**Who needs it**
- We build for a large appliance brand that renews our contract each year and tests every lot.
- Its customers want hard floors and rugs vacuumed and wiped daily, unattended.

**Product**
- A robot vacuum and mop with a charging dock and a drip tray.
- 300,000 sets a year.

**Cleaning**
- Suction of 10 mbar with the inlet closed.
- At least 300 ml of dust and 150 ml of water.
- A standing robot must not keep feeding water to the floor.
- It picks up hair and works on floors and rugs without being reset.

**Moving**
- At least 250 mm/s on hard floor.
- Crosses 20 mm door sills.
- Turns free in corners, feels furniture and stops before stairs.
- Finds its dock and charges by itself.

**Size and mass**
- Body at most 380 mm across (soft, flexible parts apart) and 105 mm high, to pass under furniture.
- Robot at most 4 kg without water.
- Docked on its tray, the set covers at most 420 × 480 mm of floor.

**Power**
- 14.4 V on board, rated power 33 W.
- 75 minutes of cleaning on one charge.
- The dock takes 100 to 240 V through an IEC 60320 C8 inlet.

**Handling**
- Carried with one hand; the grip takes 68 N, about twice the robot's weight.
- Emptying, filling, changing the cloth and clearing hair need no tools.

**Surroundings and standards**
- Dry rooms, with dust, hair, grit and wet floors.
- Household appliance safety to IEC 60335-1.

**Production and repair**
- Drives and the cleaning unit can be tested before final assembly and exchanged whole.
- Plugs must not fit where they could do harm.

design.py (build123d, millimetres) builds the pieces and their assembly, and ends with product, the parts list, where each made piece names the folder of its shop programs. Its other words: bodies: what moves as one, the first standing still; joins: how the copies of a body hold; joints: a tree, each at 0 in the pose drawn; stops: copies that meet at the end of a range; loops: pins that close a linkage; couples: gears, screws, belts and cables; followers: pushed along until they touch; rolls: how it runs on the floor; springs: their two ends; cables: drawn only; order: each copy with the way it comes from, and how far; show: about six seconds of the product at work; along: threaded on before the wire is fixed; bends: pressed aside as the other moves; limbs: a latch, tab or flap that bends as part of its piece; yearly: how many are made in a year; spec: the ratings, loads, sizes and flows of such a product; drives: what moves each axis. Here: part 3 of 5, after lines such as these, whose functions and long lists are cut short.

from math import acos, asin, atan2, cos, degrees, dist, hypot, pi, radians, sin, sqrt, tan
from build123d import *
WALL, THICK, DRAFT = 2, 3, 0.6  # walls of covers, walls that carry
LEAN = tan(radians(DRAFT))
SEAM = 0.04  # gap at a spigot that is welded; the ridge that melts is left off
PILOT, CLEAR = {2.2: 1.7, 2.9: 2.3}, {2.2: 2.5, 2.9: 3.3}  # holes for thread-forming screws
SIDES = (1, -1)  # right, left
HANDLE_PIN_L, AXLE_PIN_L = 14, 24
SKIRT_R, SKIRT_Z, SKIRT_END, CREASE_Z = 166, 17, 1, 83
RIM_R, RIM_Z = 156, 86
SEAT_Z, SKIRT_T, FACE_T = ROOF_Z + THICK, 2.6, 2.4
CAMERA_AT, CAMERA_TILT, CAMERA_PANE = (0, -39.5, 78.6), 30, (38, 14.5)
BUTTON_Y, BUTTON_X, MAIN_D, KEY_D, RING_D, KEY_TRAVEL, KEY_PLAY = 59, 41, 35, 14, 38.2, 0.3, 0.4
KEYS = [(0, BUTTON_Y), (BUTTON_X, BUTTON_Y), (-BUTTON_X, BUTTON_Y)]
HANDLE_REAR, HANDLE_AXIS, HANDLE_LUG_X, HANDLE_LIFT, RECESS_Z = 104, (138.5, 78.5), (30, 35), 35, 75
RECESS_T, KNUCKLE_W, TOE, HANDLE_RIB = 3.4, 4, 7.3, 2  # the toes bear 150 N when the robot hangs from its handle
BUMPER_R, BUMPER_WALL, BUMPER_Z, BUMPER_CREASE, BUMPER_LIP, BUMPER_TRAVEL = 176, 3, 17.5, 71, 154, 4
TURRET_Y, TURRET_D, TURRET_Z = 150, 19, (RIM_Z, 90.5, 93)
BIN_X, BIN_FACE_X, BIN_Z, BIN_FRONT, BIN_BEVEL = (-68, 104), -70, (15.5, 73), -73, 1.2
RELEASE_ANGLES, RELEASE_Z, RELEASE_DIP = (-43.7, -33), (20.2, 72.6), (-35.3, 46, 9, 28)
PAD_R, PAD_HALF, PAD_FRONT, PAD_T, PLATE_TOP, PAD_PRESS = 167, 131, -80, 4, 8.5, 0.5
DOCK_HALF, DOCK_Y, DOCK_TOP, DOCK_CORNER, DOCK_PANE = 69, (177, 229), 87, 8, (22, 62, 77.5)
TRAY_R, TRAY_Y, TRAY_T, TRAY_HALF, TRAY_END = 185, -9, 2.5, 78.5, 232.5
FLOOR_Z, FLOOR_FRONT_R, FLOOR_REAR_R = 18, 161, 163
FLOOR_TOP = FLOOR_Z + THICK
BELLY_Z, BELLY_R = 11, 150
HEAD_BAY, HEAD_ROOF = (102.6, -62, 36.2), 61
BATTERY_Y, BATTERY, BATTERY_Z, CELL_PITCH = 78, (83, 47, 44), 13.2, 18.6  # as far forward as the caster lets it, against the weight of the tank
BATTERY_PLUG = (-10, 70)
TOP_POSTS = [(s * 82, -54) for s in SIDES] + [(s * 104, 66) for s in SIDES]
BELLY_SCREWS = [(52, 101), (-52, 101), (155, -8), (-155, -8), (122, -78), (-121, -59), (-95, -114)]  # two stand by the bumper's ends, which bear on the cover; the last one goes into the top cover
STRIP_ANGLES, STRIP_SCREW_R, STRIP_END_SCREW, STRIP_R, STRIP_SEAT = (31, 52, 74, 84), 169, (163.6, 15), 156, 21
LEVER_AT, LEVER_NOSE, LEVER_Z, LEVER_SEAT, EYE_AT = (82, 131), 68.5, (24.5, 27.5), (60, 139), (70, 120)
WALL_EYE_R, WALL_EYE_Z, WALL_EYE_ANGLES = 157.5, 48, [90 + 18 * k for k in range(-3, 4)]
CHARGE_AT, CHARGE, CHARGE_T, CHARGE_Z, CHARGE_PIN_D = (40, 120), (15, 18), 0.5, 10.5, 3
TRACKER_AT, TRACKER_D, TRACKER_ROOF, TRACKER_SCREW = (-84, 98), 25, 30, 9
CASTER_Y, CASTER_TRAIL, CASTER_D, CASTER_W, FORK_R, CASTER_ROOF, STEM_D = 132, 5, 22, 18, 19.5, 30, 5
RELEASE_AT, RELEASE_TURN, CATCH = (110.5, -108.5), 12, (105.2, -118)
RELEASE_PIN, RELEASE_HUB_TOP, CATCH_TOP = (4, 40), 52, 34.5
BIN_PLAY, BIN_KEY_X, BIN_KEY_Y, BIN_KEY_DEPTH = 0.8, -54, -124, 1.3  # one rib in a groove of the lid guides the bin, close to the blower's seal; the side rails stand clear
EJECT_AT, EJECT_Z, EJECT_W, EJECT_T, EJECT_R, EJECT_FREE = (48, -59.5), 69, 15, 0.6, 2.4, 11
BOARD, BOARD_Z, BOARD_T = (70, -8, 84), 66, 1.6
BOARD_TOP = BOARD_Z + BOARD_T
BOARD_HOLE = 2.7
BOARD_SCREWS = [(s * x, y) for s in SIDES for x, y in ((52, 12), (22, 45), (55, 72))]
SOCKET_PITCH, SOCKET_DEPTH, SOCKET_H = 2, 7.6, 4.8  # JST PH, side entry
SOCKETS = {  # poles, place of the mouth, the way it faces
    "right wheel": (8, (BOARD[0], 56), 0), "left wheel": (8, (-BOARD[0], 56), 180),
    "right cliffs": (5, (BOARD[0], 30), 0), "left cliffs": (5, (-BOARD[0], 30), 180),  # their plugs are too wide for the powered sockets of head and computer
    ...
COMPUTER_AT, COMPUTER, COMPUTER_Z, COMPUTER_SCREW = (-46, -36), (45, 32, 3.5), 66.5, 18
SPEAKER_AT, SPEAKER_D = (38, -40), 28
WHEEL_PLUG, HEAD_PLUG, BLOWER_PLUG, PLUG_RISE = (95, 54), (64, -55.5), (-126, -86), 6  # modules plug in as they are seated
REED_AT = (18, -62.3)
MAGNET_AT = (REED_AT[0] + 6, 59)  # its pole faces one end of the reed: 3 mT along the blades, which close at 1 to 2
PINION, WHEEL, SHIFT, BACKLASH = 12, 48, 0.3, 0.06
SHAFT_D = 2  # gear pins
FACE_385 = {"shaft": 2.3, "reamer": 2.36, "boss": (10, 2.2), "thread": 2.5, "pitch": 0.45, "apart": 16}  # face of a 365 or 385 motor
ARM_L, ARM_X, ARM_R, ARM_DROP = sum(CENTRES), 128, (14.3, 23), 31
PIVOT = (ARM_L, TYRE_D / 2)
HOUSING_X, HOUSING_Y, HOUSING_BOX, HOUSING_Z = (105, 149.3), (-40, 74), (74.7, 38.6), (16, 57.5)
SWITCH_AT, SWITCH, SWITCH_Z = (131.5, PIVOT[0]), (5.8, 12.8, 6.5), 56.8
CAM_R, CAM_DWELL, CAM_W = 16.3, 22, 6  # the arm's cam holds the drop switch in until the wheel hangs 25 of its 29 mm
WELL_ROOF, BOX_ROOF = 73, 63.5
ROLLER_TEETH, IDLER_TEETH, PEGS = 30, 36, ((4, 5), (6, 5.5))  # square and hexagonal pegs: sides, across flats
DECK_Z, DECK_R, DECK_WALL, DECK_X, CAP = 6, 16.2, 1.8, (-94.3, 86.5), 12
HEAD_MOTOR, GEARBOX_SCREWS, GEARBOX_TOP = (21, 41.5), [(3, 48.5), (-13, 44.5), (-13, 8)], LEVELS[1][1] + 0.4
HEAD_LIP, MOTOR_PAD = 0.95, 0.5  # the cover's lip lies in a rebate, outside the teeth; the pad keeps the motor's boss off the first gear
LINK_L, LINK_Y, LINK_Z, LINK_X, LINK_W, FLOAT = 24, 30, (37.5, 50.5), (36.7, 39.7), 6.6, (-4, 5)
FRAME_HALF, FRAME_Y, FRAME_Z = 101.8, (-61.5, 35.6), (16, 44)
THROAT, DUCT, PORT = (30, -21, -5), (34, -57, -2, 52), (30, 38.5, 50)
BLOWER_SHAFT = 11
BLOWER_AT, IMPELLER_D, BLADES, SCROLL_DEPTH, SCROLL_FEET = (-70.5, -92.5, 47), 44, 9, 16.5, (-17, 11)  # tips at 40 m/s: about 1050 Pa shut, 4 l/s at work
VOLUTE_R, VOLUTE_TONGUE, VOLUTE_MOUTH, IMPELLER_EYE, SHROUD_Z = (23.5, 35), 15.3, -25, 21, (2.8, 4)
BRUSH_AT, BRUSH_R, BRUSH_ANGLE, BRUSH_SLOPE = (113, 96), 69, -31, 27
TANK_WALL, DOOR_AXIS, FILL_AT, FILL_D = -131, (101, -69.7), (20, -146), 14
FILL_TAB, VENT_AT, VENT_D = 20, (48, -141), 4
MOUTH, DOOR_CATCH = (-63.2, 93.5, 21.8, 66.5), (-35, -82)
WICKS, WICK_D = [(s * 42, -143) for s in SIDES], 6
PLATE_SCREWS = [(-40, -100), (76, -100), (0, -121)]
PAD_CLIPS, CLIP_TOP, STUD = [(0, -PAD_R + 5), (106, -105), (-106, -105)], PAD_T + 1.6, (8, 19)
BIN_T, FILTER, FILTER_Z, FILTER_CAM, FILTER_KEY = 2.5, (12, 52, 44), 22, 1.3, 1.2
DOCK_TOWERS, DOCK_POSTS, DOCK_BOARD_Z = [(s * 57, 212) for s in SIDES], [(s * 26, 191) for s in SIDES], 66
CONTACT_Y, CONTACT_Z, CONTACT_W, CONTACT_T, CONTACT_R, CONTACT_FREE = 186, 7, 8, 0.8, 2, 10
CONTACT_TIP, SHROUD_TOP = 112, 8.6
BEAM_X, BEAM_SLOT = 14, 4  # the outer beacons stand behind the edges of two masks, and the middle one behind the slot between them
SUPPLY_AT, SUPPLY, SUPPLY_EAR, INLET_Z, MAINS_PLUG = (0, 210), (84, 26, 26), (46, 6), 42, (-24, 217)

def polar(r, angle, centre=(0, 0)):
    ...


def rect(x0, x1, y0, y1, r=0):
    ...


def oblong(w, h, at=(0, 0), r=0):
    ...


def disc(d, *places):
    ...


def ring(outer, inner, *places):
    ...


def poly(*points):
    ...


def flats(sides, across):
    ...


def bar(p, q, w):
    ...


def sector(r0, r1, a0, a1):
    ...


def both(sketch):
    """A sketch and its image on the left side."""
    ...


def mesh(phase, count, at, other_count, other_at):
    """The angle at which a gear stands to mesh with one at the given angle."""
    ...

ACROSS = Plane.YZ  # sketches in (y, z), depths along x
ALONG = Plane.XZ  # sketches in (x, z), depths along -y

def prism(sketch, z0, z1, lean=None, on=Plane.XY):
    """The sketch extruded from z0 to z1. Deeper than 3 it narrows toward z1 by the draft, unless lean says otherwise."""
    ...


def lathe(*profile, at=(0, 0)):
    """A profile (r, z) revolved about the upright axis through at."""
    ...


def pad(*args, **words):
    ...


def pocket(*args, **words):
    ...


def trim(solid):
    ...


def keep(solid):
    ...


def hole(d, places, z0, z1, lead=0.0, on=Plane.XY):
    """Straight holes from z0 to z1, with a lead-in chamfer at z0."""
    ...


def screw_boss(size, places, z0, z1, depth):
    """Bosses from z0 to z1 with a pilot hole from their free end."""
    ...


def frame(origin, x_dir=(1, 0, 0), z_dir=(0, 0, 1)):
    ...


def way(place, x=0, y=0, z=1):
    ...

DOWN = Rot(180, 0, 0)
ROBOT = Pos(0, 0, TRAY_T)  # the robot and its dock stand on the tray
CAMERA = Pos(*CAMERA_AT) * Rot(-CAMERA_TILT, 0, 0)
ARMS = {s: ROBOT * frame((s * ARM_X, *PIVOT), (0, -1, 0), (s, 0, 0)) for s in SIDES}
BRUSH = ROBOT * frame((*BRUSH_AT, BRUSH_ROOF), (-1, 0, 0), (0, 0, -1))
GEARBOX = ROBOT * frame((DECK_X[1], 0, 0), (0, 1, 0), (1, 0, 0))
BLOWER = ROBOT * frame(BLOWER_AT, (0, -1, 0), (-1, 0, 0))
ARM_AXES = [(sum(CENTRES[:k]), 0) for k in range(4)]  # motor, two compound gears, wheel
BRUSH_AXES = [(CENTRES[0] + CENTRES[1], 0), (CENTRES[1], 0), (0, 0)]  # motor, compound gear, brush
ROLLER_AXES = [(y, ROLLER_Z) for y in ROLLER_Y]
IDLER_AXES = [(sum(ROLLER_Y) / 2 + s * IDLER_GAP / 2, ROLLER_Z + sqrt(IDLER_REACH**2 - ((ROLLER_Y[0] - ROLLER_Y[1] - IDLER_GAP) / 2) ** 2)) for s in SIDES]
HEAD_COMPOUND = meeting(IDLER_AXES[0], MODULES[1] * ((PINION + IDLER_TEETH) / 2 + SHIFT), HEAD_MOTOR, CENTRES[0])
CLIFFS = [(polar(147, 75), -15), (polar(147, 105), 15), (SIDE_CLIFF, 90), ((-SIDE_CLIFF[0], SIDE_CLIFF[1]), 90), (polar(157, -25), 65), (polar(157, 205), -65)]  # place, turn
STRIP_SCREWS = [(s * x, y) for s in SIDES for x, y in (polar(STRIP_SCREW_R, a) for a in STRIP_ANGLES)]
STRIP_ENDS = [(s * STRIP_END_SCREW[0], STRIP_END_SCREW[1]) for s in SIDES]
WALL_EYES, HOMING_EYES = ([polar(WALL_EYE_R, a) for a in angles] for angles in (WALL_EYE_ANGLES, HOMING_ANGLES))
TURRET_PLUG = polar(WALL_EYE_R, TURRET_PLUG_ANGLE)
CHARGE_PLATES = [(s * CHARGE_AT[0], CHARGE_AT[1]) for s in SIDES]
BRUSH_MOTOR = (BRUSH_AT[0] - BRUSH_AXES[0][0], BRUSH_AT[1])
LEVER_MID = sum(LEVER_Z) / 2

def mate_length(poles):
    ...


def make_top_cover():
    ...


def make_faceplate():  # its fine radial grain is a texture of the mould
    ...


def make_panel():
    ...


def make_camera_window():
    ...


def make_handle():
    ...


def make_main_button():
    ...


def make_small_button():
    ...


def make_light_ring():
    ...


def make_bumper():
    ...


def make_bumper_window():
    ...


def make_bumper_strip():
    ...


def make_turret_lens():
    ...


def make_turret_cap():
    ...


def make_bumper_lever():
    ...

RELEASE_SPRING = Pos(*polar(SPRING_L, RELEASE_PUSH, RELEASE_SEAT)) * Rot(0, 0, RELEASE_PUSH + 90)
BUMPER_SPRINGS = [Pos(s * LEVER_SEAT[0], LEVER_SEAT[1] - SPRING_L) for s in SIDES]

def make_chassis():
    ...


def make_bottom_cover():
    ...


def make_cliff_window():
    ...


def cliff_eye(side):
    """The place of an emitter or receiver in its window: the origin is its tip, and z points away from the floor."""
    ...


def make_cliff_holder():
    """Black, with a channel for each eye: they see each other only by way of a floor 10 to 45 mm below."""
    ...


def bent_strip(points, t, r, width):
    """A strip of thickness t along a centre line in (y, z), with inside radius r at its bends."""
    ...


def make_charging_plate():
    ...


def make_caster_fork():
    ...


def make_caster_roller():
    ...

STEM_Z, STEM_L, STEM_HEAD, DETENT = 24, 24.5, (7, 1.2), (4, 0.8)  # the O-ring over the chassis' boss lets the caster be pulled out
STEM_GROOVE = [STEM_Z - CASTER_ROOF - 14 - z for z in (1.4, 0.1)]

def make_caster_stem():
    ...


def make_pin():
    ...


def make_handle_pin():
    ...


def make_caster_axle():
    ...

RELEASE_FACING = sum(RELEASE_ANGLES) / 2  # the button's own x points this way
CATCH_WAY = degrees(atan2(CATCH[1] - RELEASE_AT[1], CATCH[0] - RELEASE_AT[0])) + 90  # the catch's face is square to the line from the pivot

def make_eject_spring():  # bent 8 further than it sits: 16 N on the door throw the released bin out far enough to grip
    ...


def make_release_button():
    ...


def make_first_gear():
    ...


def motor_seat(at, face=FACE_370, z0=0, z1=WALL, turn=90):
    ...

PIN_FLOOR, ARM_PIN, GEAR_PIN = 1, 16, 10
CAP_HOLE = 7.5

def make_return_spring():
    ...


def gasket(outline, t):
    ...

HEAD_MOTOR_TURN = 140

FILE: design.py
def scroll_outline(grow):
    """A volute that widens from its tongue, under the wheel, over the front and the top to a mouth behind it."""
    (r0, r1), tongue, mouth = VOLUTE_R, VOLUTE_TONGUE - grow, VOLUTE_MOUTH - (3 if grow <= 0 else 0)
    start = 360 - degrees(acos(tongue / (r0 + grow)))
    wall = lambda a: polar(r0 + grow + (r1 - r0) * max(1 - a / 300, 0) ** 2, a)
    with BuildSketch() as s:
        with BuildLine():
            for a, b in ((start, 200), (200, 100), (100, 0)):
                ThreePointArc(wall(a), wall((a + b) / 2), wall(b))
            Polyline(wall(0), (r1 + grow, mouth), (tongue, mouth), wall(start))
        make_face()
    return s.sketch


def scroll_slide():
    """The pilot holes in the feet."""
    low = BLOWER_AT[2] - FLOOR_Z
    return prism(disc(PILOT[2.2], *((u, 9) for u in SCROLL_FEET)), low - 6, low + 40, 0, ALONG)

def make_scroll():
    low = FLOOR_Z - BLOWER_AT[2]
    with BuildPart() as p:
        pad(scroll_outline(1.8) + [rect(u - 2.5, u + 2.5, low, -12) for u in SCROLL_FEET], WALL, SCROLL_DEPTH)
        pocket(scroll_outline(0), WALL, SCROLL_DEPTH - WALL)
        motor_seat((0, 0), FACE_385, SCROLL_DEPTH, SCROLL_DEPTH - WALL)
        trim(scroll_slide())
    return p.part


def make_scroll_cover():
    with BuildPart() as p:
        pad(scroll_outline(1.8), 0, WALL)
        pad((scroll_outline(-0.15) - scroll_outline(-1.25)) & rect(-40, 40, 6, 40), WALL, WALL + 1)
        hole(IMPELLER_EYE + 3.2, [(0, 0)], 0, WALL, 0.5)
        pad(ring(BLOWER_SEAL[0] + 1, BLOWER_SEAL[1] - 0.4), 0, -BLOWER_LAND)
    return p.part


def make_impeller():
    r = IMPELLER_D / 2
    with BuildSketch() as blade:
        with BuildLine() as line:
            ThreePointArc(polar(IMPELLER_EYE / 2 + 0.6, 0), polar(17, 16), polar(r + 1, 28))
            offset(line.wire(), 1.2, side=Side.RIGHT)
        make_face()
    with BuildPart() as p:
        pad(disc(IMPELLER_D), 10, 11.5)
        vane = (blade.sketch & ring(IMPELLER_D - 0.2, IMPELLER_EYE + 2.3)).face()
        pad(Sketch([Rot(0, 0, k * 360 / BLADES) * vane for k in range(BLADES)]), 10, SHROUD_Z[1])
        add(lathe((0, 4.2), (2.2, 4.2), (3.2, 10), (0, 10)))
        pad(disc(5), 11.5, 13.8)
        hole(FACE_385["shaft"] - 0.02, [(0, 0)], 13.8, SCROLL_DEPTH - BLOWER_SHAFT, 0.3)
    return p.part


def make_impeller_shroud():
    """It closes the blades' channels; its neck runs in the inlet, and its lip centres it between the blades."""
    r, (z0, z1) = IMPELLER_EYE / 2, SHROUD_Z
    with BuildPart() as p:
        add(lathe((r, 1), (r + 1.1, 1), (r + 1.1, z0), (IMPELLER_D / 2, z0), (IMPELLER_D / 2, z1), (r + 1.1, z1), (r + 1.1, z1 + 0.6), (r + 0.1, z1 + 0.6)))
    return p.part


BLOWER_SEAL, BLOWER_LAND = (32, 26, 3), 0.55  # soft open-cell foam with a slippery skin, squeezed 0.8; the bin's bevel rides onto it


def make_blower_seal():
    return gasket(ring(*BLOWER_SEAL[:2]), BLOWER_SEAL[2])


# ================================================================ bin, tank and pad
BIN_RIM, BIN_FLOOR = BIN_Z[1] - BIN_T, BIN_Z[0] + BIN_T

FILTER_X, FILTER_Y = (BIN_X[0] + BIN_T + 3, BIN_X[0] + BIN_T + 3 + FILTER[0]), TANK_WALL + 2.1 + FILTER[1] / 2
FACE_END = polar(SKIRT_R, RELEASE_ANGLES[0] - 0.55)  # the open door lies against this edge of the bin's face
DOOR_OPEN = round(180 - degrees(atan2(FACE_END[1] - DOOR_AXIS[1], FACE_END[0] - DOOR_AXIS[0]) + asin(1 / dist(FACE_END, DOOR_AXIS))), 1)


def bin_outline(inset=0.0):
    """Both front corners are bevelled: they lead the bin in, and the right one clears the open door."""
    x0, x1, y = BIN_X[0] + inset, BIN_X[1] - inset, BIN_FRONT - inset
    return disc(2 * (SKIRT_R - inset)) & poly((x0, -200), (x1, -200), (x1, y - 8 + 0.8 * inset), (x1 - 3.2 + 0.32 * inset, y), (x0 + 1.4, y), (x0, y - 3.5))


def door_ear(grow=0.0):
    x, y = DOOR_AXIS
    return rect(x - 3.6 - grow, x + 3.2 + grow, BIN_FRONT - 10 - grow, y + 3.3 + grow, 1.5 + grow)


def door_room():
    """Over the lower ear the corner leans back, so that the core draws."""
    return prism(door_ear(0.7), BIN_RIM, BIN_FLOOR)


def filter_guide(z0, z1, rear, key=0.0):
    """The rail that the filter runs on, and the rib whose cam presses it against its seal in the last 4 mm of its way."""
    x, up, cam = FILTER_X[1], 1 if z1 > z0 else -1, FILTER_Y - FILTER[1] / 2 + 4
    pad(rect(x - 4, x - 2.4, rear, BIN_FRONT - 5), z0, z1 + key)
    if key:
        pad(rect(x - 8.5, x - 6.9, rear, BIN_FRONT - 5), z0, z1)
    back = x + FILTER_CAM + 1.6
    pad(poly((x, rear), (back, rear), (back, BIN_FRONT - 5), (x + FILTER_CAM, BIN_FRONT - 5), (x + FILTER_CAM, cam + 3), (x, cam)), z0, z1 + 3 * up)


def face_bevel(z, up):
    """The bevel along the upper or lower edge of the bin's face."""
    r = SKIRT_R - LEAN * max(BIN_RIM - z, 0)
    return lathe((r - BIN_BEVEL - 1, z + up), (r + 1, z + up), (r + 1, z - up * (BIN_BEVEL + 1)))


def bin_face():
    return sector(SKIRT_R - SKIRT_T, SKIRT_R, -130, RELEASE_ANGLES[0] - 0.55) & rect(BIN_FACE_X, 200, -200, -100)


def bin_mouth():
    """The dust chamber, and its mouth between two jambs and a sill."""
    return prism(bin_outline(BIN_T) & rect(-200, 200, TANK_WALL + 1.5, 0), BIN_RIM, BIN_FLOOR) + prism(rect(*MOUTH[:2], BIN_FRONT - 6, -60), BIN_RIM, MOUTH[2])


def bin_outlet():
    return prism(disc(24, BLOWER_AT[1:]), BIN_X[0] + 3.6, -120, 0, ACROSS)


def make_bin():
    x, y = DOOR_CATCH
    with BuildPart() as p:
        pad(bin_outline() + bin_face(), BIN_RIM, BIN_Z[0])
        pad(door_ear(), BIN_FLOOR, BIN_Z[0])
        trim(door_room() - prism(bin_outline(0.65), BIN_FLOOR, BIN_RIM))
        # dust chamber and water tank
        trim(bin_mouth())
        pocket(disc(2 * (SKIRT_R - BIN_T)) & rect(BIN_X[0] + BIN_T, 92, -200, TANK_WALL), BIN_RIM, BIN_FLOOR)
        trim(bin_outlet())
        hole(3.3, [DOOR_AXIS], BIN_FLOOR, BIN_Z[0])
        filter_guide(BIN_FLOOR, FILTER_Z, TANK_WALL + 1, FILTER_KEY)
        trim(face_bevel(BIN_Z[0], -1))
        pad(rect(x - 5, x + 5, y, y + 1.8), BIN_FLOOR, MOUTH[2])  # keeper of the door's catch
        # the rib that the release button's hook catches
        nose, root = polar(1.5, CATCH_WAY, CATCH), polar(-2.4, CATCH_WAY, CATCH)
        rib = Pos(0, 0.25) * poly(root, nose, (nose[0], nose[1] + 2), (root[0], nose[1] + 7))
        pad(rib, LEVER_MID, BIN_RIM, -DRAFT)
        pad(rib, LEVER_MID, LEVER_Z[0] - 1)
        # spouts of the wicks and bosses of the pad plate
        pad(disc(WICK_D + 3.6, *WICKS), BIN_Z[0], PLATE_TOP)
        hole(WICK_D - 0.7, WICKS, PLATE_TOP, PAD_T + 7.5, 0.4)
        hole(2, WICKS, PAD_T + 7.5, BIN_FLOOR)
        screw_boss(2.9, PLATE_SCREWS, BIN_Z[0], PLATE_TOP, 6.5)
    return p.part


def make_bin_lid():
    (fx, fy), (cx, cy), gx = FILL_AT, DOOR_CATCH, BIN_KEY_X
    with BuildPart() as p:
        pad(bin_outline() + bin_face() + door_ear(), BIN_RIM, BIN_Z[1])
        # the lip that locates it in the tank, the mouth's lintel, the filter's guide and the sunk filler
        tank = lambda g: disc(2 * (SKIRT_R - BIN_T - g)) & rect(BIN_X[0] + BIN_T + g, 88 - g, -200, TANK_WALL - g)
        pad(tank(0.15) - tank(1.4), BIN_RIM, BIN_RIM - WALL)
        pad(rect(MOUTH[0] + 0.05, MOUTH[1] - 0.05, BIN_FRONT - BIN_T, BIN_FRONT - 0.01), BIN_RIM, MOUTH[3])
        filter_guide(BIN_RIM, FILTER_Z + FILTER[2] + 0.3, TANK_WALL + 3)
        pad(rect(cx - 5, cx + 5, cy, cy + 1.8), BIN_RIM, MOUTH[3])  # keeper of the door's upper catch
        tab = lambda near, g: bar((fx - near, fy), (fx - FILL_TAB - 6, fy), 14 + 2 * g)
        pad(disc(FILL_D + 10, FILL_AT) + tab(0, 2.4), BIN_RIM, BIN_RIM - 2.5, 1)
        pad(tab(FILL_TAB, 2), BIN_RIM - 2.5, BIN_RIM - 4.5, 1)
        pocket(disc(FILL_D + 6.4, FILL_AT) + tab(0, 0.4), BIN_Z[1], BIN_Z[1] - 2.5, 1)
        pocket(tab(FILL_TAB, 0), BIN_Z[1] - 2.5, BIN_Z[1] - 5, 1)  # a finger gets under the cap's tab
        # seat of the vent valve, and the groove that guides the bin, flared at its mouth
        pad(disc(VENT_D + 4, VENT_AT), BIN_RIM, BIN_RIM - 1.5)
        hole(VENT_D + 2.6, [VENT_AT], BIN_Z[1], BIN_Z[1] - 1.2)
        hole(VENT_D - 0.2, [VENT_AT], BIN_Z[1] - 1.2, BIN_RIM - 1.5, 0.3)
        flare = poly((gx, BIN_FRONT - 9), (gx + 2.8, BIN_FRONT + 1), (gx - 2.8, BIN_FRONT + 1))
        pocket(bar((gx, BIN_KEY_Y - 1), (gx, BIN_FRONT), 2.2) + flare, BIN_Z[1], BIN_Z[1] - BIN_KEY_DEPTH - 0.2)
        trim(face_bevel(BIN_Z[1], 1))
        hole(FILL_D, [FILL_AT], BIN_Z[1] - 2.5, BIN_RIM - 2.5, 0.4)
        hole(3.3, [DOOR_AXIS], BIN_RIM, BIN_Z[1])
    return p.part


DOOR_SEAL, DOOR_LAND = (2.5, 2.5), 0.5  # width and thickness of soft open-cell foam; the shut door squeezes it by 0.7
DOOR_EDGE = BIN_X[0] + 1.4  # it passes clear of the blower's seal
FILTER_SEAL = (6, 4)  # the filter squeezes it by 26 to 38 %
CATCH_Z, CATCH_T, MOUTH_MID = MOUTH[2] + 0.4, 1.4, (MOUTH[2] + MOUTH[3]) / 2
SNOUT_Y = FRAME_Y[0] - 2.6
PORT_SEAL = ((-PORT[0] - 5, PORT[0] + 5, PORT[1] - 5, PORT[2] + 5), (-PORT[0], PORT[0], PORT[1], PORT[2]), 4)


DOOR_FACE = Pos(0, DOOR_AXIS[1] - 1, BIN_RIM) * Rot(90 - DRAFT, 0, 0) * Pos(0, -BIN_RIM)  # its inner face leans like the bin's front


def seal_track(grow):
    x0, x1, z0, z1 = MOUTH
    outline = lambda g: rect(x0 - g, x1 + g, z0 - g, z1 + g, 1)
    return outline(DOOR_SEAL[0] + grow) - outline(-grow)


def make_bin_door():
    (x, y), (cx, cy), magnet = DOOR_AXIS, DOOR_CATCH, MAGNET_AT
    with BuildPart() as p:
        pad(rect(DOOR_EDGE, x, y - 1, y + 1) + disc(3, DOOR_AXIS), BIN_FLOOR + 0.3, BIN_RIM - 0.3, 0)
        pad(disc(3, DOOR_AXIS), BIN_Z[0] + 0.2, BIN_Z[1] - 0.2, 0)
        land = poly((y - 0.5, BIN_RIM - 0.3), (y - 1 - LEAN * 0.3, BIN_RIM - 0.3), (y - 1 - LEAN * (BIN_RIM - BIN_FLOOR - 0.3), BIN_FLOOR + 0.3), (y - 0.5, BIN_FLOOR + 0.3))
        pad(land, DOOR_EDGE, x - 3, 0, ACROSS)
        add(DOOR_FACE * prism(seal_track(0.55), -0.3, DOOR_LAND, 3))
        # snout and finger rib outside; stiffening ribs and the magnet's boss inside
        pad(rect(-PORT[0] - 3, PORT[0] + 3, PORT[1] - 3, PORT[2] + 3, 5), -y - 1, -SNOUT_Y, on=ALONG)
        pocket(rect(-PORT[0] - 0.1, PORT[0] + 0.1, PORT[1] - 0.1, PORT[2] + 0.1, 3), -y + 1.6, -SNOUT_Y, on=ALONG)
        pad(rect(BIN_X[0] + 3, BIN_X[0] + 4.6, 32, 56), -y - 1, -y - 3.3, on=ALONG)
        pad(Sketch([rect(cx - 5, MOUTH[1] - 2, z - 0.8, z + 0.8).face() for z in (30, magnet[1])]), -y + 1, -y + 9, on=ALONG)
        pad(disc(9, magnet), -y + 1, -y + 3.5, on=ALONG)
        hole(6.1, [magnet], -y - 1, -y + 2, on=ALONG)
        # the foot that stops it shut; a sprung catch below and one above, each with a ramp both ways, hold twice the seal's push
        foot = rect(cx - 18, cx - 8, BIN_Z[0] + 0.9, BIN_FLOOR + 0.35)
        pad(foot, -y, -y - 1, on=ALONG)
        pad(foot, -y, -BIN_FRONT + LEAN * (BIN_RIM - MOUTH[2]), on=ALONG)
        profile = poly((y, CATCH_Z), (cy + 0.2, CATCH_Z), (cy - 0.5, CATCH_Z - 1.2), (cy - 0.9, CATCH_Z - 1.2), (cy - 3.6, CATCH_Z + 0.4), (cy - 3.6, CATCH_Z + 2), (y, CATCH_Z + 2))
        catch = prism(profile, -60, 0, 0, ACROSS) & prism(rect(cx - 5, cx + 5, CATCH_Z - 2, CATCH_Z + CATCH_T + 0.1), -y + 1, -cy + 4, on=ALONG)
        add([catch, catch.mirror(Plane.XY.offset(MOUTH_MID))])
    return p.part


def make_door_seal():
    return gasket(seal_track(0), DOOR_SEAL[1])


def make_filter_seal():
    (w, t), d, h = FILTER_SEAL, FILTER[1] - 0.4, FILTER[2] - 0.4
    return gasket(oblong(d, h, r=1) - oblong(d - 2 * w, h - 2 * w, r=1), t)


def make_port_seal():
    return gasket(rect(*PORT_SEAL[0], 5) - rect(*PORT_SEAL[1], 3), PORT_SEAL[2])


def make_fill_cap():  # airtight
    r = FILL_D / 2
    with BuildPart() as p:
        add(lathe((0, 0), (r - 2, 0), (r - 2, -4.2), (r - 0.3, -4.2), (r + 0.7, -3), (r + 0.25, -2.5), (r + 0.25, 0), (r + 2.8, 0), (r + 2.8, 1.2), (0, 1.2)))
        pad(bar((-r, 0), (4.5 - FILL_TAB, 0), 9), 0, 1.2)  # pull tab
        pad(oblong(1.6, 5, (3 - FILL_TAB, 0)), 1.2, 2.2)
    return p.part


# The tank has no pump. Its vent valve opens at 10 mbar and the water stands 6.7 mbar high, so a still, wet pad draws nothing; a pad that is wiped drier sucks the valve open.
def make_wick():
    return gasket(disc(WICK_D), 8)


def pad_outline(inset=0.0):
    with BuildSketch() as s:
        add(disc(2 * (PAD_R - inset)) & rect(-PAD_HALF + inset, PAD_HALF - inset, -200, PAD_FRONT - inset))
        fillet([v for v in s.vertices() if abs(v.X) > 100], 8 - inset)
    return s.sketch


def make_pad_plate():
    with BuildPart() as p:
        pad(pad_outline(), PAD_T, PLATE_TOP)
        chamfer(p.faces().sort_by(Axis.Z)[-1].edges(), 1.2)
        pocket(pad_outline(2.4) - disc(WICK_D + 4, *WICKS) - [oblong(1.4, 120, (x, -130)) for x in (-88, -62, -20, 20, 58, 88)] - oblong(200, 1.4, (0, -134)), PAD_T, PLATE_TOP - WALL)
        pad(Sketch([oblong(22, 6, (x, y + STUD[1])).face() for x, y in PAD_CLIPS]), PLATE_TOP - WALL, CLIP_TOP)
        pocket(oblong(58, 14, (0, -PAD_R + 3)), PAD_T, CLIP_TOP)
        # the lip that rides up a sill
        y, top = PAD_FRONT, BELLY_Z - 0.5
        nose = poly((y - 1, PAD_T), (y, PAD_T), (y + 8, top - 0.8), (y + 8, top), (y + 5.5, top), (y - 1, PAD_T + 2))
        add(prism(nose, -PAD_HALF, PAD_HALF, 0, ACROSS) & prism(oblong(2 * PAD_HALF - 20, 15.9, (0, y)), PAD_T, top + 1))
        hole(WICK_D + 0.3, WICKS, PAD_T, PLATE_TOP)
        hole(CLEAR[2.9], PLATE_SCREWS, PLATE_TOP - WALL, PLATE_TOP)
        studs = [(x + s * STUD[0], y + STUD[1]) for x, y in PAD_CLIPS for s in SIDES]
        hole(3.05, studs, CLIP_TOP, CLIP_TOP + 1.2, 0.3)
        hole(4.4, studs, CLIP_TOP + 1.2, PLATE_TOP)
    return p.part


def make_pad():
    return gasket(pad_outline(1.5), PAD_T + PAD_PRESS)


def make_pad_clip():
    with BuildPart() as p:
        pad(Pos(0, PAD_R - 5) * (disc(2 * PAD_R + 1.6) & rect(-15, 15, -200, -PAD_R + 8 + STUD[1])), PAD_T, CLIP_TOP)
        add([lathe((0, CLIP_TOP), (1.5, CLIP_TOP), (1.5, CLIP_TOP + 1.25), (1.9, CLIP_TOP + 1.55), (1.2, PLATE_TOP - 0.3), (0, PLATE_TOP - 0.3), at=(s * STUD[0], STUD[1])) for s in SIDES])  # press studs
    return p.part


# ================================================================ battery and boards
CELL_Z = 1.8 + 9.2  # the lower cells' axis over the case's underside
STRAP_T, STRAP_W = 0.3, 7
PAPER_T = 0.4
PACK_BOARD_Z = CELL_Z + CELL_PITCH + 9.2 + PAPER_T


def make_battery_case():
    w, d, h = BATTERY
    with BuildPart() as p:
        pad(oblong(w, d, r=2.5), h - 1.6, 0)
        pocket(oblong(w - 3.6, d - 3.6, r=1), h - 1.6, 1.8)
        side = CELL_PITCH / 2 + 9.2
        pad(Sketch([rect(x - 0.9, x + 0.9, s * side, s * (d / 2 - 1.2)).face() for x in (-22, 22) for s in SIDES]), 1.8, 35)
        pad(both(rect(32.5 + STRAP_T, w / 2 - 1.2, CELL_PITCH / 2 - 0.9, CELL_PITCH / 2 + 0.9) + rect(32.5 + STRAP_T, w / 2 - 1.2, -CELL_PITCH / 2 - 0.9, -CELL_PITCH / 2 + 0.9)), 1.8, 35)
    return p.part


def make_battery_lid():
    w, d, h = BATTERY
    with BuildPart() as p:
        pad(oblong(w, d, r=2.5), h - 1.6, h)
        pad(oblong(w - 3.8, d - 3.8, r=1) - oblong(w - 6, d - 6), h - 1.6, h - 3)
        pocket(oblong(14.4, 8.4, (BATTERY_PLUG[0], BATTERY_PLUG[1] - BATTERY_Y)), h - 1.6, h)
    return p.part


STRAP_L, TAB_L = CELL_PITCH + STRAP_W, 9.2 + PAPER_T + 2 + STRAP_W / 2


def make_cell_strap():
    return gasket(oblong(STRAP_L, STRAP_W, r=1), STRAP_T)


def make_cell_tab():
    return gasket(oblong(TAB_L, STRAP_W, r=1), STRAP_T)


def make_cell_insulator():
    return gasket(oblong(64.6, 34, r=2), PAPER_T)


def make_main_board():
    half, rear, front = BOARD
    return gasket(rect(-half, half, rear, front) - disc(BOARD_HOLE, *BOARD_SCREWS), BOARD_T)


HEAT_PLATE = (54, 36, 1)


def make_heat_plate():
    return gasket(oblong(*HEAT_PLATE[:2], r=2) - disc(2.6, *((s * COMPUTER_SCREW, 0) for s in SIDES)), HEAT_PLATE[2])


# ================================================================ dock and tray
DOCK_BOARD = (34, 186, 208)
SUPPLY_SCREWS = [(s * SUPPLY_EAR[0], SUPPLY_AT[1]) for s in SIDES]


def dock_outline(inset=0.0):
    return rect(-DOCK_HALF + inset, DOCK_HALF - inset, DOCK_Y[0] + inset, DOCK_Y[1] - inset, 1)


def dock_block(inset):
    top = DOCK_TOP - inset
    tapered = lambda a, b: poly((a + inset, WALL), (b - inset, WALL), (b - inset - LEAN * (top - WALL), top), (a + inset + LEAN * (top - WALL), top))
    with BuildSketch() as front:
        add(tapered(-DOCK_HALF, DOCK_HALF))
        fillet(front.vertices().group_by(Axis.Y)[-1], DOCK_CORNER - inset)
    with BuildPart() as p:
        pad(front.sketch, -160, -250, 0, ALONG)
        keep(prism(tapered(*DOCK_Y), -90, 90, 0, ACROSS))
        ends = p.faces().sort_by(Axis.Y)
        fillet([edge for face in (ends[0], ends[-1]) for edge in face.edges() if edge.center().Z > WALL + 1], 1)
    return p.part


def dock_front_opening():
    half, z0, z1 = DOCK_PANE
    return prism(rect(-half, half, z0, z1, 1), -DOCK_Y[0] - 4, -DOCK_Y[0] + 60, 0, ALONG)


def dock_rear_openings():
    """The mains inlet, and the notches that lead its cord to either side."""
    return prism(oblong(20.1, 12.1, (0, INLET_Z), 3) + both(rect(DOCK_HALF - 6, DOCK_HALF + 3, 6.5, 11)), -DOCK_Y[1] + 4.5, -DOCK_Y[1] - 60, 0, ALONG)


def contact_notches():
    return prism(both(oblong(CONTACT_W + 2, 10, (CHARGE_AT[0], DOCK_Y[0]))), WALL, CONTACT_Z + 2.5)


def make_dock_housing():
    with BuildPart() as p:
        add(dock_block(0))
        trim(dock_block(WALL))
        screw_boss(2.9, DOCK_TOWERS, DOCK_TOP - WALL, DOCK_TOP - 12, 8.5)
        pad(both(rect(BEAM_SLOT / 2, BEAM_X, DOCK_Y[0] + 1.6, DOCK_BOARD[1] - 0.4) - rect(BEAM_SLOT / 2 + 1.6, BEAM_X - 1.6, DOCK_Y[0], DOCK_BOARD[1] - 2)), DOCK_TOP - WALL, DOCK_BOARD_Z)  # masks of the beacons
        trim([dock_front_opening(), dock_rear_openings(), contact_notches()])
    return p.part


def make_dock_window():
    half, z0, z1 = DOCK_PANE
    with BuildPart() as p:
        pad(rect(-half + SEAM, half - SEAM, z0 + SEAM, z1 - SEAM, 1), 0, 1.6)
    return p.part


def under_hoods():
    return prism(both(rect(CHARGE_AT[0] - CONTACT_W / 2 - 0.45, CHARGE_AT[0] + CONTACT_W / 2 + 0.45, CONTACT_TIP - 0.8, CONTACT_TIP + 3)), 0, SHROUD_TOP - 1.5)


def make_dock_base():
    top = DOCK_TOP - 12
    with BuildPart() as p:
        x, tip = CHARGE_AT[0], CONTACT_TIP
        lane = lambda wide, y0, y1, r=0: both(rect(x - wide / 2, x + wide / 2, y0, y1, r))
        pad(dock_outline() + lane(CONTACT_W + 5, tip - 2.6, DOCK_Y[0] + 4, 3) + rect(-x, x, 158, DOCK_Y[0] + 4), 0, WALL)
        # each contact lies between two walls, which take a foot's weight, with its tip under a hood
        pad(lane(CONTACT_W + 4.6, tip - 2.4, DOCK_Y[0] + 4, 2.8) & rect(-60, 60, 0, DOCK_Y[0] - 0.3), WALL, SHROUD_TOP)
        pocket(lane(CONTACT_W + 1, tip + 1.5, DOCK_Y[0]), SHROUD_TOP, WALL)
        trim(under_hoods())
        pad(dock_outline(WALL + 0.25) - dock_outline(WALL + 1.5), WALL, WALL + 2)
        pad(disc(11.4, *DOCK_TOWERS), WALL, top)
        pocket(disc(8, *DOCK_TOWERS), 0, top - WALL)
        hole(CLEAR[2.9], DOCK_TOWERS, top - WALL, top)
        screw_boss(2.2, DOCK_POSTS, WALL, DOCK_BOARD_Z, 6)
        screw_boss(2.2, [(s * CHARGE_AT[0], CONTACT_Y) for s in SIDES], WALL, CONTACT_Z, 6.6)
        pad(both(oblong(CONTACT_W + 3.4, 3, (CHARGE_AT[0], CONTACT_Y + 4.5)) - oblong(CONTACT_W + 0.3, 4, (CHARGE_AT[0], CONTACT_Y + 4.5))), WALL, CONTACT_Z + 1)
        screw_boss(2.9, SUPPLY_SCREWS, WALL, WALL + SUPPLY_EAR[1], SUPPLY_EAR[1] + 0.6)
    return p.part


CREST_Z = CHARGE_Z + 0.2 - CONTACT_T
CONTACT_LINE = [(y - CONTACT_Y, z - CONTACT_Z + CONTACT_T / 2) for y, z in ((CONTACT_TIP, 3), (CONTACT_TIP + 8, CREST_Z), (CONTACT_TIP + 14, CREST_Z), (CONTACT_TIP + 27, CONTACT_Z), (CONTACT_Y + 6, CONTACT_Z))]


def make_dock_contact():  # bent 2.8 higher than it sits, so that it presses with 1.1 N
    with BuildPart() as p:
        add(bent_strip(CONTACT_LINE, CONTACT_T, CONTACT_R, CONTACT_W))
        hole(CLEAR[2.2], [(0, 0)], -1, 2)
    return p.part


def make_dock_board():
    half, y0, y1 = DOCK_BOARD
    return gasket(rect(-half, half, y0, y1) - disc(BOARD_HOLE, *DOCK_POSTS), BOARD_T)


def make_tray():
    with BuildPart() as p:
        pad(disc(2 * TRAY_R, (0, TRAY_Y)) + rect(-TRAY_HALF, TRAY_HALF, 100, TRAY_END, 3), 0, TRAY_T)
        chamfer(p.faces().sort_by(Axis.Z)[-1].edges(), 0.6)
        # shallow gutter inside the rim, and drip troughs just behind the pad's ends
        pocket(Pos(0, TRAY_Y) * sector(TRAY_R - 7, TRAY_R - 3, -238, 58), TRAY_T, TRAY_T - 0.6)
        pocket(both(Rot(0, 0, -55) * bar((172, -30), (172, 30), 9)), TRAY_T, TRAY_T - 0.6)
        # hollow corner blocks that locate the dock
        x0, y0 = DOCK_HALF + 0.4, DOCK_Y[1] - 17
        pad(both(rect(x0, TRAY_HALF - 1, y0, TRAY_END - 1, 1.5)), TRAY_T, TRAY_T + 4.5)
        pocket(both(rect(x0 + WALL, TRAY_HALF - 1 - WALL, y0 + WALL, TRAY_END - 1 - WALL)), 0, TRAY_T + 2.5)
        pad(rect(-x0 - 1, x0 + 1, DOCK_Y[1] + 0.4, TRAY_END - 1.3), TRAY_T, TRAY_T + 2)
    return p.part


# ================================================================ bought parts
def pan_screw(d, length, head_d, head_h, point):
    with BuildPart() as p:
        add(lathe((0, -length), (point[0] / 2, -length), (d / 2, point[1] - length), (d / 2, 0), (head_d / 2, 0), (head_d / 2, 0.55 * head_h), (0.32 * head_d, head_h), (0, head_h)))
        pocket(oblong(0.5 * head_d, 0.12 * head_d) + oblong(0.12 * head_d, 0.5 * head_d), head_h, 0.4 * head_h)
    return p.part


def make_tapping(d, length):
    return pan_screw(d, length, *{2.2: (4.2, 1.8, (0.4, 1.76)), 2.9: (5.5, 2.4, (0.6, 2.32))}[d])


def make_motor_screw(face):
    return pan_screw(face["thread"], 5, *{3: (5.6, 2.4, (2.3, 0.36)), 2.5: (5, 2.1, (1.9, 0.3))}[face["thread"]])


def motor_holes(face):
    return [(0, s * face["apart"] / 2) for s in SIDES]


def make_dowel(d, length):
    with BuildPart() as p:
        add(lathe((0, 0), (0.4 * d, 0), (d / 2, 0.1 * d), (d / 2, length - 0.1 * d), (0.4 * d, length), (0, length)))
    return p.part


def make_motor(d, length, face, encoder=False, plug=False):
    boss, high = face["boss"]
    with BuildPart() as p:
        add(lathe((0, high), (boss / 2, high), (boss / 2, 0), (d / 2 - 0.8, 0), (d / 2, -0.8), (d / 2, -length), (4, -length), (4, -length - 1.5), (0, -length - 1.5)))
        if encoder:
            pad(disc(23), -length - 1.5, -length - 2.7)
            pad(oblong(8, 3, (0, -CAP_HOLE)), -length - 2.7, -length - 6, 0)
        hole(face["shaft"] + 0.07, [(0, 0)], 3, -length - 4)
        hole(face["thread"], motor_holes(face), 0, -4)
        if plug:
            pad(ring(8, 3), -length - 1.5, -length - 1.7)
            pad(disc(8), -length - 1.7, -length - 2.1)
            pad(oblong(2.4, mate_length(2) - 3), -length - 2.1, -length - 8, 0)
    return p.part


def make_rotor(length, reach, face, encoder=False):
    with BuildPart() as p:
        pad(disc(face["shaft"]), reach, -length - (5.5 if encoder else 1.5), 0)
        if encoder:
            pad(disc(9), -length - 3.2, -length - 5.7)
    return p.part


def make_cell():
    with BuildPart() as p:
        add(lathe((0, 0), (8.8, 0), (9.2, 0.5), (9.2, 63.3), (8.8, 63.8), (3.3, 63.8), (3.3, 65), (0, 65)))
    return p.part


def make_pack_board():
    with BuildPart() as p:
        pad(oblong(65, 30), 0, 2)
        pad(oblong(14, 8, (BATTERY_PLUG[0], BATTERY_PLUG[1] - BATTERY_Y)), 2, BATTERY[2] - PACK_BOARD_Z, 0)
    return p.part


def block(w, d, h):
    with BuildPart() as p:
        pad(oblong(w, d), 0, h, 0)
    return p.part


def make_socket(poles):
    """A socket with its plug in it; the mouth is at the origin and faces along x."""
    half = (poles - 1) * SOCKET_PITCH / 2 + 1.95
    with BuildPart() as p:
        pad(rect(-SOCKET_DEPTH, 0, -half, half), 0, SOCKET_H, 0)
        pad(rect(0, 2, -half + 0.5, half - 0.5), 0.4, SOCKET_H - 0.4, 0)
        pocket(rect(-4, 0, -0.8, 0.8), SOCKET_H, SOCKET_H - 0.6)
    return p.part


def barbs(half, length, z0, z1):
    """A bought part's two snap-in latches, catching at z0."""
    pad(both(poly((half - 0.2, z0), (half + 0.65, z0), (half - 0.2, z1))), -length / 2, length / 2, 0, ALONG)


def make_module_plug(poles):
    length = mate_length(poles)
    with BuildPart() as p:
        pad(oblong(7, length), 0, PLUG_RISE - 1.3, 0)
        pad(oblong(2.4, length - 3), 0, PLUG_RISE + 5, 0)
        pad(oblong(4, length - 3), 0, -WALL - 1.6, 0)
        barbs(2, length - 5, -WALL - 0.05, -WALL - 1.6)
    return p.part


def make_module_socket(poles):
    length = mate_length(poles)
    with BuildPart() as p:
        pad(oblong(9, length + 2), -1, 0)
        pad(oblong(6, length), 0, 8, 0)
        barbs(3, length - 2, THICK + 0.05, THICK + 2.5)
        pocket(oblong(2.5, length - 2.9), -1, 5.5, 0)
        pocket(oblong(3.7, length - 1.7), -1, -0.4, 45)
    return p.part


def make_detent():
    with BuildPart() as p:
        Torus(sum(DETENT) / 2, DETENT[1] / 2)
    return p.part


def make_supply():
    with BuildPart() as p:
        pad(oblong(*SUPPLY[:2]), 0, SUPPLY[2], 0)
        pad(oblong(2 * SUPPLY_EAR[0] + 8, 10), SUPPLY_EAR[1], SUPPLY_EAR[1] + WALL)
        hole(CLEAR[2.9], [(s * SUPPLY_EAR[0], 0) for s in SIDES], 0, 10)
    return p.part


def make_key_switch():
    with BuildPart() as p:
        pad(oblong(6, 6), 0, 3.5, 0)
        hole(3.6, [(0, 0)], 3.5, 1.5)
    return p.part


def make_key_plunger():
    with BuildPart() as p:
        pad(disc(3.5), 1.5 + KEY_TRAVEL, 5, 0)
    return p.part


def make_microswitch():
    with BuildPart() as p:
        pad(oblong(*SWITCH[:2]), 0, SWITCH[2], 0)
        hole(2.6, [(0, 0)], 0, 4)
        hole(2, [(s * 3.25, SWITCH[2] - 1.5) for s in SIDES], -3, 3, on=ACROSS)
    return p.part


PLUNGER_Z = PIVOT[1] + CAM_R - LEAN * (SWITCH_AT[0] - ARM_X) + 1.25 - SWITCH_Z  # centre of its round tip


def make_switch_plunger():
    with BuildPart() as p:
        pad(disc(2.5), PLUNGER_Z, 3.5, 0)
        with Locations((0, 0, PLUNGER_Z)):
            Sphere(1.25)
    return p.part


def make_cliff_sensor():
    """A 3 mm emitter or phototransistor."""
    with BuildPart() as p:
        add(lathe((0, 0), (0.9, 0.3), (1.5, 1.3), (1.5, 5.6), (1.9, 5.6), (1.9, 6.4), (0, 6.4)))
    return p.part


def make_homing_receiver():
    with BuildPart() as p:
        pad(rect(-2.5, 1.5, -3, 3), 0, 6.5, 0)
        pad(disc(4, (0, 3)), 1.5, 3, on=ACROSS)
        pad(flats(4, 2.4), 0, -2.8)
    return p.part

def make_charge_pin():
    r, tip = CHARGE_PIN_D / 2, CHARGE_Z + CHARGE_T - FLOOR_TOP
    with BuildPart() as p:
        add(lathe((0, tip), (0.5, tip), (0.9, tip + 0.5), (0.9, tip + 2), (r - 0.2, tip + 2), (r, tip + 2.3), (r, 0), (r + 0.7, 0), (r + 0.7, 0.8), (1, 0.8), (1, 3), (0, 3)))
    return p.part


def make_vent_valve():
    r = VENT_D / 2
    with BuildPart() as p:
        add(lathe((0, -4.5), (r - 1, -2.8), (r - 1, 0.9), (r + 1.1, 0.9), (r + 1.1, 0), (r, 0), (r, -3), (0.5, -6), (0, -6)))
    return p.part


def make_wall_sensor():
    with BuildPart() as p:
        pad(rect(-3, 2.5, -5, 5), 0, 6, 0)
        pad(disc(3, (2.6, 3), (-2.6, 3)), 2.5, 3.5, on=ACROSS)
        pad(flats(4, 2.4), 0, -2.8)
    return p.part


def make_bump_sensor():
    with BuildPart() as p:
        pad(rect(-3, 3, -3.4, 5), 0, 11, 0)
        pocket(rect(-4, 4, -2, 6), LEVER_MID - FLOOR_TOP - 2.5, LEVER_MID - FLOOR_TOP + 2.5, 0)
        pad(flats(4, 2.4), 0, -THICK)
    return p.part


def make_tracker():
    with BuildPart() as p:
        pad(oblong(25, 16), 0, 1.6)
        pad(oblong(9, 9), 1.6, 4)
        pad(disc(8), 0, -7, 0)
        hole(CLEAR[2.2], [(s * TRACKER_SCREW, 0) for s in SIDES], 0, 1.6)
    return p.part


def make_camera():
    with BuildPart() as p:
        pad(oblong(8.5, 8.5), -9, -5.5, 0)
        pad(disc(6.5), -5.5, -2.4, 0)
    return p.part


def make_computer():
    with BuildPart() as p:
        pad(oblong(*COMPUTER[:2]), 0, COMPUTER[2], 0)
        hole(CLEAR[2.2], [(s * COMPUTER_SCREW, 0) for s in SIDES], 0, COMPUTER[2])
    return p.part


def make_speaker():
    with BuildPart() as p:
        add(lathe((0, 1.5), (12, 0.6), (12, 0), (SPEAKER_D / 2, 0), (SPEAKER_D / 2, 3), (7, 3.6), (7, 6), (0, 6)))
    return p.part


def make_receiver():
    with BuildPart() as p:
        pad(disc(7.9), RIM_Z - 3, RIM_Z - 0.5)
        pad(disc(5), RIM_Z - 0.5, RIM_Z + 1.1)
    return p.part


def make_filter():
    w, d, h = FILTER
    with BuildPart() as p:
        pad(oblong(w, d), 0, h, 0)
        pocket(Sketch([rect(s * (w / 2 - 4), s * w, y - 1, y + 1).face() for s in SIDES for y in range(-20, 19, 4)]), 3, h - 3, 0)
        # its frame: a wedge and a pull tab at the near end, and a groove that takes the bin's rail one way round only
        pad(poly((w / 2, d / 2 - 6), (w / 2 + FILTER_CAM, d / 2 - 3.5), (w / 2 + FILTER_CAM, d / 2), (w / 2, d / 2)), 0, h, 0)
        pad(rect(w / 2, w / 2 + 9, d / 2 - 1.6, d / 2), h / 2 - 9, h / 2 + 9, 0)
        pocket(rect(w / 2 - 4.3 - FILTER_CAM, w / 2 - 2.2, -d, d), 0, FILTER_KEY + 0.3, 0)
        pocket(poly((-w / 2 - 1, -d / 2 - 1), (-w / 2 + 1.6, -d / 2 - 1), (-w / 2 - 1, -d / 2 + 3)), 0, h, 0)
    return p.part


def make_inlet():
    with BuildPart() as p:  # IEC 60320 C8
        pad(oblong(20, 12, r=3), 0, -14, 0)
        pad(oblong(23, 15, r=3), 0, 1.5)
        barbs(10, 5, -WALL - 0.2, -WALL - 3)
        pocket(disc(8.6, (4.3, 0), (-4.3, 0)) + oblong(8, 4) - disc(2.36, (4.3, 0), (-4.3, 0)), 1.5, -11, 0)
    return p.part


# ================================================================ where the copies stand
def at_each(place, points, z, turn=Location()):
    return [place * Pos(*q, z) * turn for q in points]


def along_x(x, y, z, s):
    """A place whose z points along s times x."""
    return ROBOT * frame((x, y, z), (0, 1, 0), (s, 0, 0))


def upright(y):
    """A place for a flat piece drawn in (x, z), whose thickness runs from y rearward."""
    return ROBOT * Pos(0, y, 0) * ALONG.location


def geared(place, axes, counts):
    """Places of a train of gears in mesh; counts holds the teeth of driver and driven for each stage."""
    phases = [0]
    for k, (driver, driven) in enumerate(counts):
        phases.append(mesh(phases[-1], driver, axes[k], driven, axes[k + 1]))
    return [place * Pos(*q) * Rot(0, 0, a) for q, a in zip(axes, phases)]


STAGE = (PINION, WHEEL)
ARM_GEARS = {s: geared(ARMS[s], ARM_AXES, [STAGE] * 3) for s in SIDES}
BRUSH_GEARS = geared(BRUSH, BRUSH_AXES, [STAGE] * 2)
HEAD_GEARS = geared(GEARBOX, [HEAD_MOTOR, HEAD_COMPOUND, *IDLER_AXES, ROLLER_AXES[1]], [STAGE, (PINION, IDLER_TEETH), (IDLER_TEETH, IDLER_TEETH), (IDLER_TEETH, ROLLER_TEETH)])
ROLLER_GEARS = [geared(GEARBOX, [HEAD_MOTOR, HEAD_COMPOUND, IDLER_AXES[0], ROLLER_AXES[0]], [STAGE, (PINION, IDLER_TEETH), (IDLER_TEETH, ROLLER_TEETH)])[-1], HEAD_GEARS[-1]]
ROLLERS = [g * Pos(0, 0, -DECK_X[1]) for g in ROLLER_GEARS]
MOTORS = [ARMS[1], ARMS[-1] * Rot(0, 0, 180), BRUSH * Pos(*BRUSH_AXES[0]), GEARBOX * Pos(*HEAD_MOTOR, -MOTOR_PAD) * Rot(0, 0, HEAD_MOTOR_TURN - 90), BLOWER * Pos(0, 0, SCROLL_DEPTH) * Rot(0, 180, 0)]
BRUSH_PHASE = degrees(atan2(*way(BRUSH_GEARS[-1], 1, 0, 0)[1::-1]))
BRUSH_HUB = ROBOT * Pos(*BRUSH_AT) * Rot(0, 0, BRUSH_ANGLE)
HUB_SQUARE = (BRUSH_PHASE - BRUSH_ANGLE) % 90  # how the brush's square sits under its arms
LINKS = [(s, z) for s in SIDES for z in LINK_Z]
LEVERS = [ROBOT * Pos(s * LEVER_AT[0], LEVER_AT[1], LEVER_MID) * Rot(0, 90 - 90 * s, 0) for s in SIDES]
SPRINGS = [ROBOT * place * Pos(0, 0, LEVER_MID) * Rot(-90, 0, 0) for place in (*BUMPER_SPRINGS, RELEASE_SPRING)]
SWITCHES = [ROBOT * Pos(s * SWITCH_AT[0], SWITCH_AT[1], SWITCH_Z) for s in SIDES]
PACK = ROBOT * Pos(0, BATTERY_Y, BATTERY_Z)
CELLS = [(1, 1, -1), (1, 0, 1), (-1, 0, -1), (-1, 1, 1)]  # front or rear, row, the way its plus points
PLUGS = {name: ROBOT * Pos(*q, BOARD_TOP) * Rot(0, 0, a) for name, (_, q, a) in SOCKETS.items()}
CLIFF_PLACES = [ROBOT * Pos(*q) * Rot(0, 0, a) for q, a in CLIFFS]
CASTER = ROBOT * Pos(0, CASTER_Y)
ROLL = along_x(0, CASTER_Y - CASTER_TRAIL, CASTER_D / 2, 1)
TRACKER_Z = TRACKER_ROOF + 6
DIRT_AT = (14, -30)
WHEEL_PLUGS = [(s * WHEEL_PLUG[0], WHEEL_PLUG[1]) for s in SIDES]
FILTER_MID = FILTER_Z + FILTER[2] / 2


def sockets(poles):
    return [PLUGS[name] for name, socket in SOCKETS.items() if socket[0] == poles]


def on_cells(x, y, z, upright_strap):
    return PACK * frame((x, y, z), (0, 0, 1) if upright_strap else (0, 1, 0), (1 if x > 0 else -1, 0, 0))


if __name__ == "__main__":
    pin, short_screw, long_screw, first_gear, gear_pin = make_pin(), make_tapping(2.2, 6.5), make_tapping(2.9, 9.5), make_first_gear(), make_dowel(SHAFT_D, GEAR_PIN)
    copies = lambda piece, places: [place * piece for place in places]
    assembly = Compound(children=[
        ROBOT * make_chassis(),  # Chassis-1
        ROBOT * make_top_cover(),  # Top cover-1
        *copies(long_screw, at_each(ROBOT, TOP_POSTS, SEAT_Z)),  # Top screw
        ROBOT * make_faceplate(),  # Faceplate-1
        ROBOT * make_panel(),  # Centre panel-1
        ROBOT * Pos(*CAMERA_AT) * make_camera_window(),  # Camera window-1
        ROBOT * CAMERA * make_camera(),  # Camera-1
        ROBOT * make_handle(),  # Handle-1
        *copies(make_handle_pin(), [along_x(s * (HANDLE_LUG_X[1] + 0.2 + KNUCKLE_W), *HANDLE_AXIS, s) for s in SIDES]),  # Handle pin
        ROBOT * Pos(*KEYS[0]) * make_main_button(),  # Main button-1
        *copies(make_small_button(), at_each(ROBOT, KEYS[1:], 0)),  # Small button
        ROBOT * Pos(*KEYS[0]) * make_light_ring(),  # Light ring-1
        ROBOT * make_bottom_cover(),  # Bottom cover-1
        *copies(long_screw, at_each(ROBOT, BELLY_SCREWS, FLOOR_Z - WALL, DOWN)),  # Bottom screw
        ROBOT * make_bumper(),  # Bumper-1
        ROBOT * make_bumper_window(),  # Bumper window-1
        ROBOT * make_bumper_strip(),  # Bumper strip-1
        *copies(short_screw, at_each(ROBOT, STRIP_SCREWS, STRIP_SEAT, DOWN) + at_each(ROBOT, STRIP_ENDS, BUMPER_Z - WALL, DOWN)),  # Strip screw
        ROBOT * Pos(0, TURRET_Y) * make_turret_lens(),  # Turret lens-1
        ROBOT * Pos(0, TURRET_Y) * make_turret_cap(),  # Turret cap-1
        ROBOT * Pos(0, TURRET_Y) * make_receiver(),  # Dock receiver-1
        *copies(make_bumper_lever(), LEVERS),  # Bumper lever
        *copies(pin, at_each(ROBOT, [(s * LEVER_AT[0], LEVER_AT[1]) for s in SIDES], LEVER_Z[1] + 0.2)),  # Lever pin
        *copies(make_return_spring(), SPRINGS),  # Return spring
        *copies(make_bump_sensor(), at_each(ROBOT, [(s * EYE_AT[0], EYE_AT[1]) for s in SIDES], FLOOR_TOP)),  # Bump sensor
        *copies(make_wall_sensor(), [ROBOT * Pos(*q, WALL_EYE_Z) * Rot(0, 0, a) for q, a in zip(WALL_EYES, WALL_EYE_ANGLES)]),  # Wall sensor
        *copies(make_homing_receiver(), at_each(ROBOT, HOMING_EYES, WALL_EYE_Z, Rot(0, 0, 90))),  # Homing receiver
        ROBOT * Pos(TURRET_PLUG[0], TURRET_PLUG[1] + SOCKET_DEPTH / 2, WALL_EYE_Z) * Rot(0, 0, 90) * make_socket(3),  # Turret socket-1
        *copies(make_cliff_window(), CLIFF_PLACES),  # Cliff window
        *copies(make_cliff_holder(), CLIFF_PLACES),  # Cliff holder
        *copies(make_cliff_sensor(), [place * cliff_eye(1) for place in CLIFF_PLACES]),  # Cliff sensor
        *copies(make_cliff_sensor(), [place * cliff_eye(-1) for place in CLIFF_PLACES]),  # Cliff emitter
        ROBOT * Pos(*TRACKER_AT, TRACKER_Z) * make_tracker(),  # Floor tracker-1
        *copies(short_screw, at_each(ROBOT * Pos(*TRACKER_AT), [(s * TRACKER_SCREW, 0) for s in SIDES], TRACKER_Z + 1.6)),  # Tracker screw
        *copies(make_charging_plate(), at_each(ROBOT, CHARGE_PLATES, CHARGE_Z)),  # Charging plate
        *copies(make_charge_pin(), at_each(ROBOT, CHARGE_PLATES, FLOOR_TOP)),  # Charging pin
        ROBOT * Pos(*EJECT_AT, EJECT_Z) * make_eject_spring(),  # Eject spring-1
        ROBOT * Pos(*EJECT_AT, EJECT_Z + EJECT_T) * short_screw,  # Eject screw-1
        ROBOT * Rot(0, 0, RELEASE_FACING) * make_release_button(),  # Release button-1
        ROBOT * Pos(*RELEASE_AT, FLOOR_Z + 1) * make_dowel(*RELEASE_PIN),  # Release pin-1
        CASTER * make_caster_fork(),  # Caster fork-1
        CASTER * Pos(0, 0, STEM_Z) * DOWN * make_caster_stem(),  # Caster stem-1
        CASTER * Pos(0, 0, STEM_Z - sum(STEM_GROOVE) / 2) * make_detent(),  # Caster detent-1
        ROLL * make_caster_roller(),  # Caster roller-1
        ROLL * Pos(0, 0, AXLE_PIN_L / 2) * make_caster_axle(),  # Caster axle-1
        ROBOT * Pos(0, 0, BOARD_Z) * make_main_board(),  # Main board-1
        *copies(short_screw, at_each(ROBOT, BOARD_SCREWS, BOARD_TOP)),  # Board screw
        *copies(make_socket(2), sockets(2)),  # Socket 2
        *copies(make_socket(4), sockets(4)),  # Socket 4
        *copies(make_socket(5), sockets(5)),  # Socket 5
        *copies(make_socket(6), sockets(6)),  # Socket 6
        *copies(make_socket(8), sockets(8)),  # Socket 8
        *copies(make_socket(10), sockets(10)),  # Socket 10
        ROBOT * Pos(*BATTERY_PLUG, BOARD_Z) * DOWN * block(14, 8, BOARD_Z - BATTERY_Z - BATTERY[2]),  # Battery connector-1
        *copies(make_module_socket(8), at_each(ROBOT, WHEEL_PLUGS, BOX_ROOF)),  # Wheel socket
        *copies(make_module_plug(8), at_each(ROBOT, WHEEL_PLUGS, HOUSING_Z[1])),  # Wheel plug
        ROBOT * Pos(*HEAD_PLUG, HEAD_ROOF) * Rot(0, 0, 90) * make_module_socket(4),  # Head socket-1
        ROBOT * Pos(*HEAD_PLUG, HEAD_ROOF - PLUG_RISE) * Rot(0, 0, 90) * make_module_plug(4),  # Head plug-1
        ROBOT * Pos(*BRUSH_MOTOR, BOX_ROOF) * make_module_socket(2),  # Brush socket-1
        ROBOT * Pos(*BLOWER_PLUG, FLOOR_TOP) * make_socket(2),  # Blower socket-1
        ROBOT * Pos(*REED_AT, HEAD_ROOF + THICK) * block(14, 3, 3),  # Bin sensor-1
        *copies(make_key_switch(), at_each(ROBOT, KEYS, BOARD_TOP)),  # Key switch
        *copies(make_key_plunger(), at_each(ROBOT, KEYS, BOARD_TOP)),  # Key plunger
        ROBOT * Pos(*COMPUTER_AT, COMPUTER_Z) * make_computer(),  # Computer-1
        ROBOT * Pos(*COMPUTER_AT, COMPUTER_Z + COMPUTER[2]) * make_heat_plate(),  # Heat plate-1
        *copies(make_tapping(2.2, 9.5), at_each(ROBOT * Pos(*COMPUTER_AT), [(s * COMPUTER_SCREW, 0) for s in SIDES], COMPUTER_Z + COMPUTER[2] + HEAT_PLATE[2])),  # Computer screw
        ROBOT * Pos(*SPEAKER_AT, HEAD_ROOF + THICK) * make_speaker(),  # Speaker-1
        PACK * make_battery_case(),  # Battery case-1
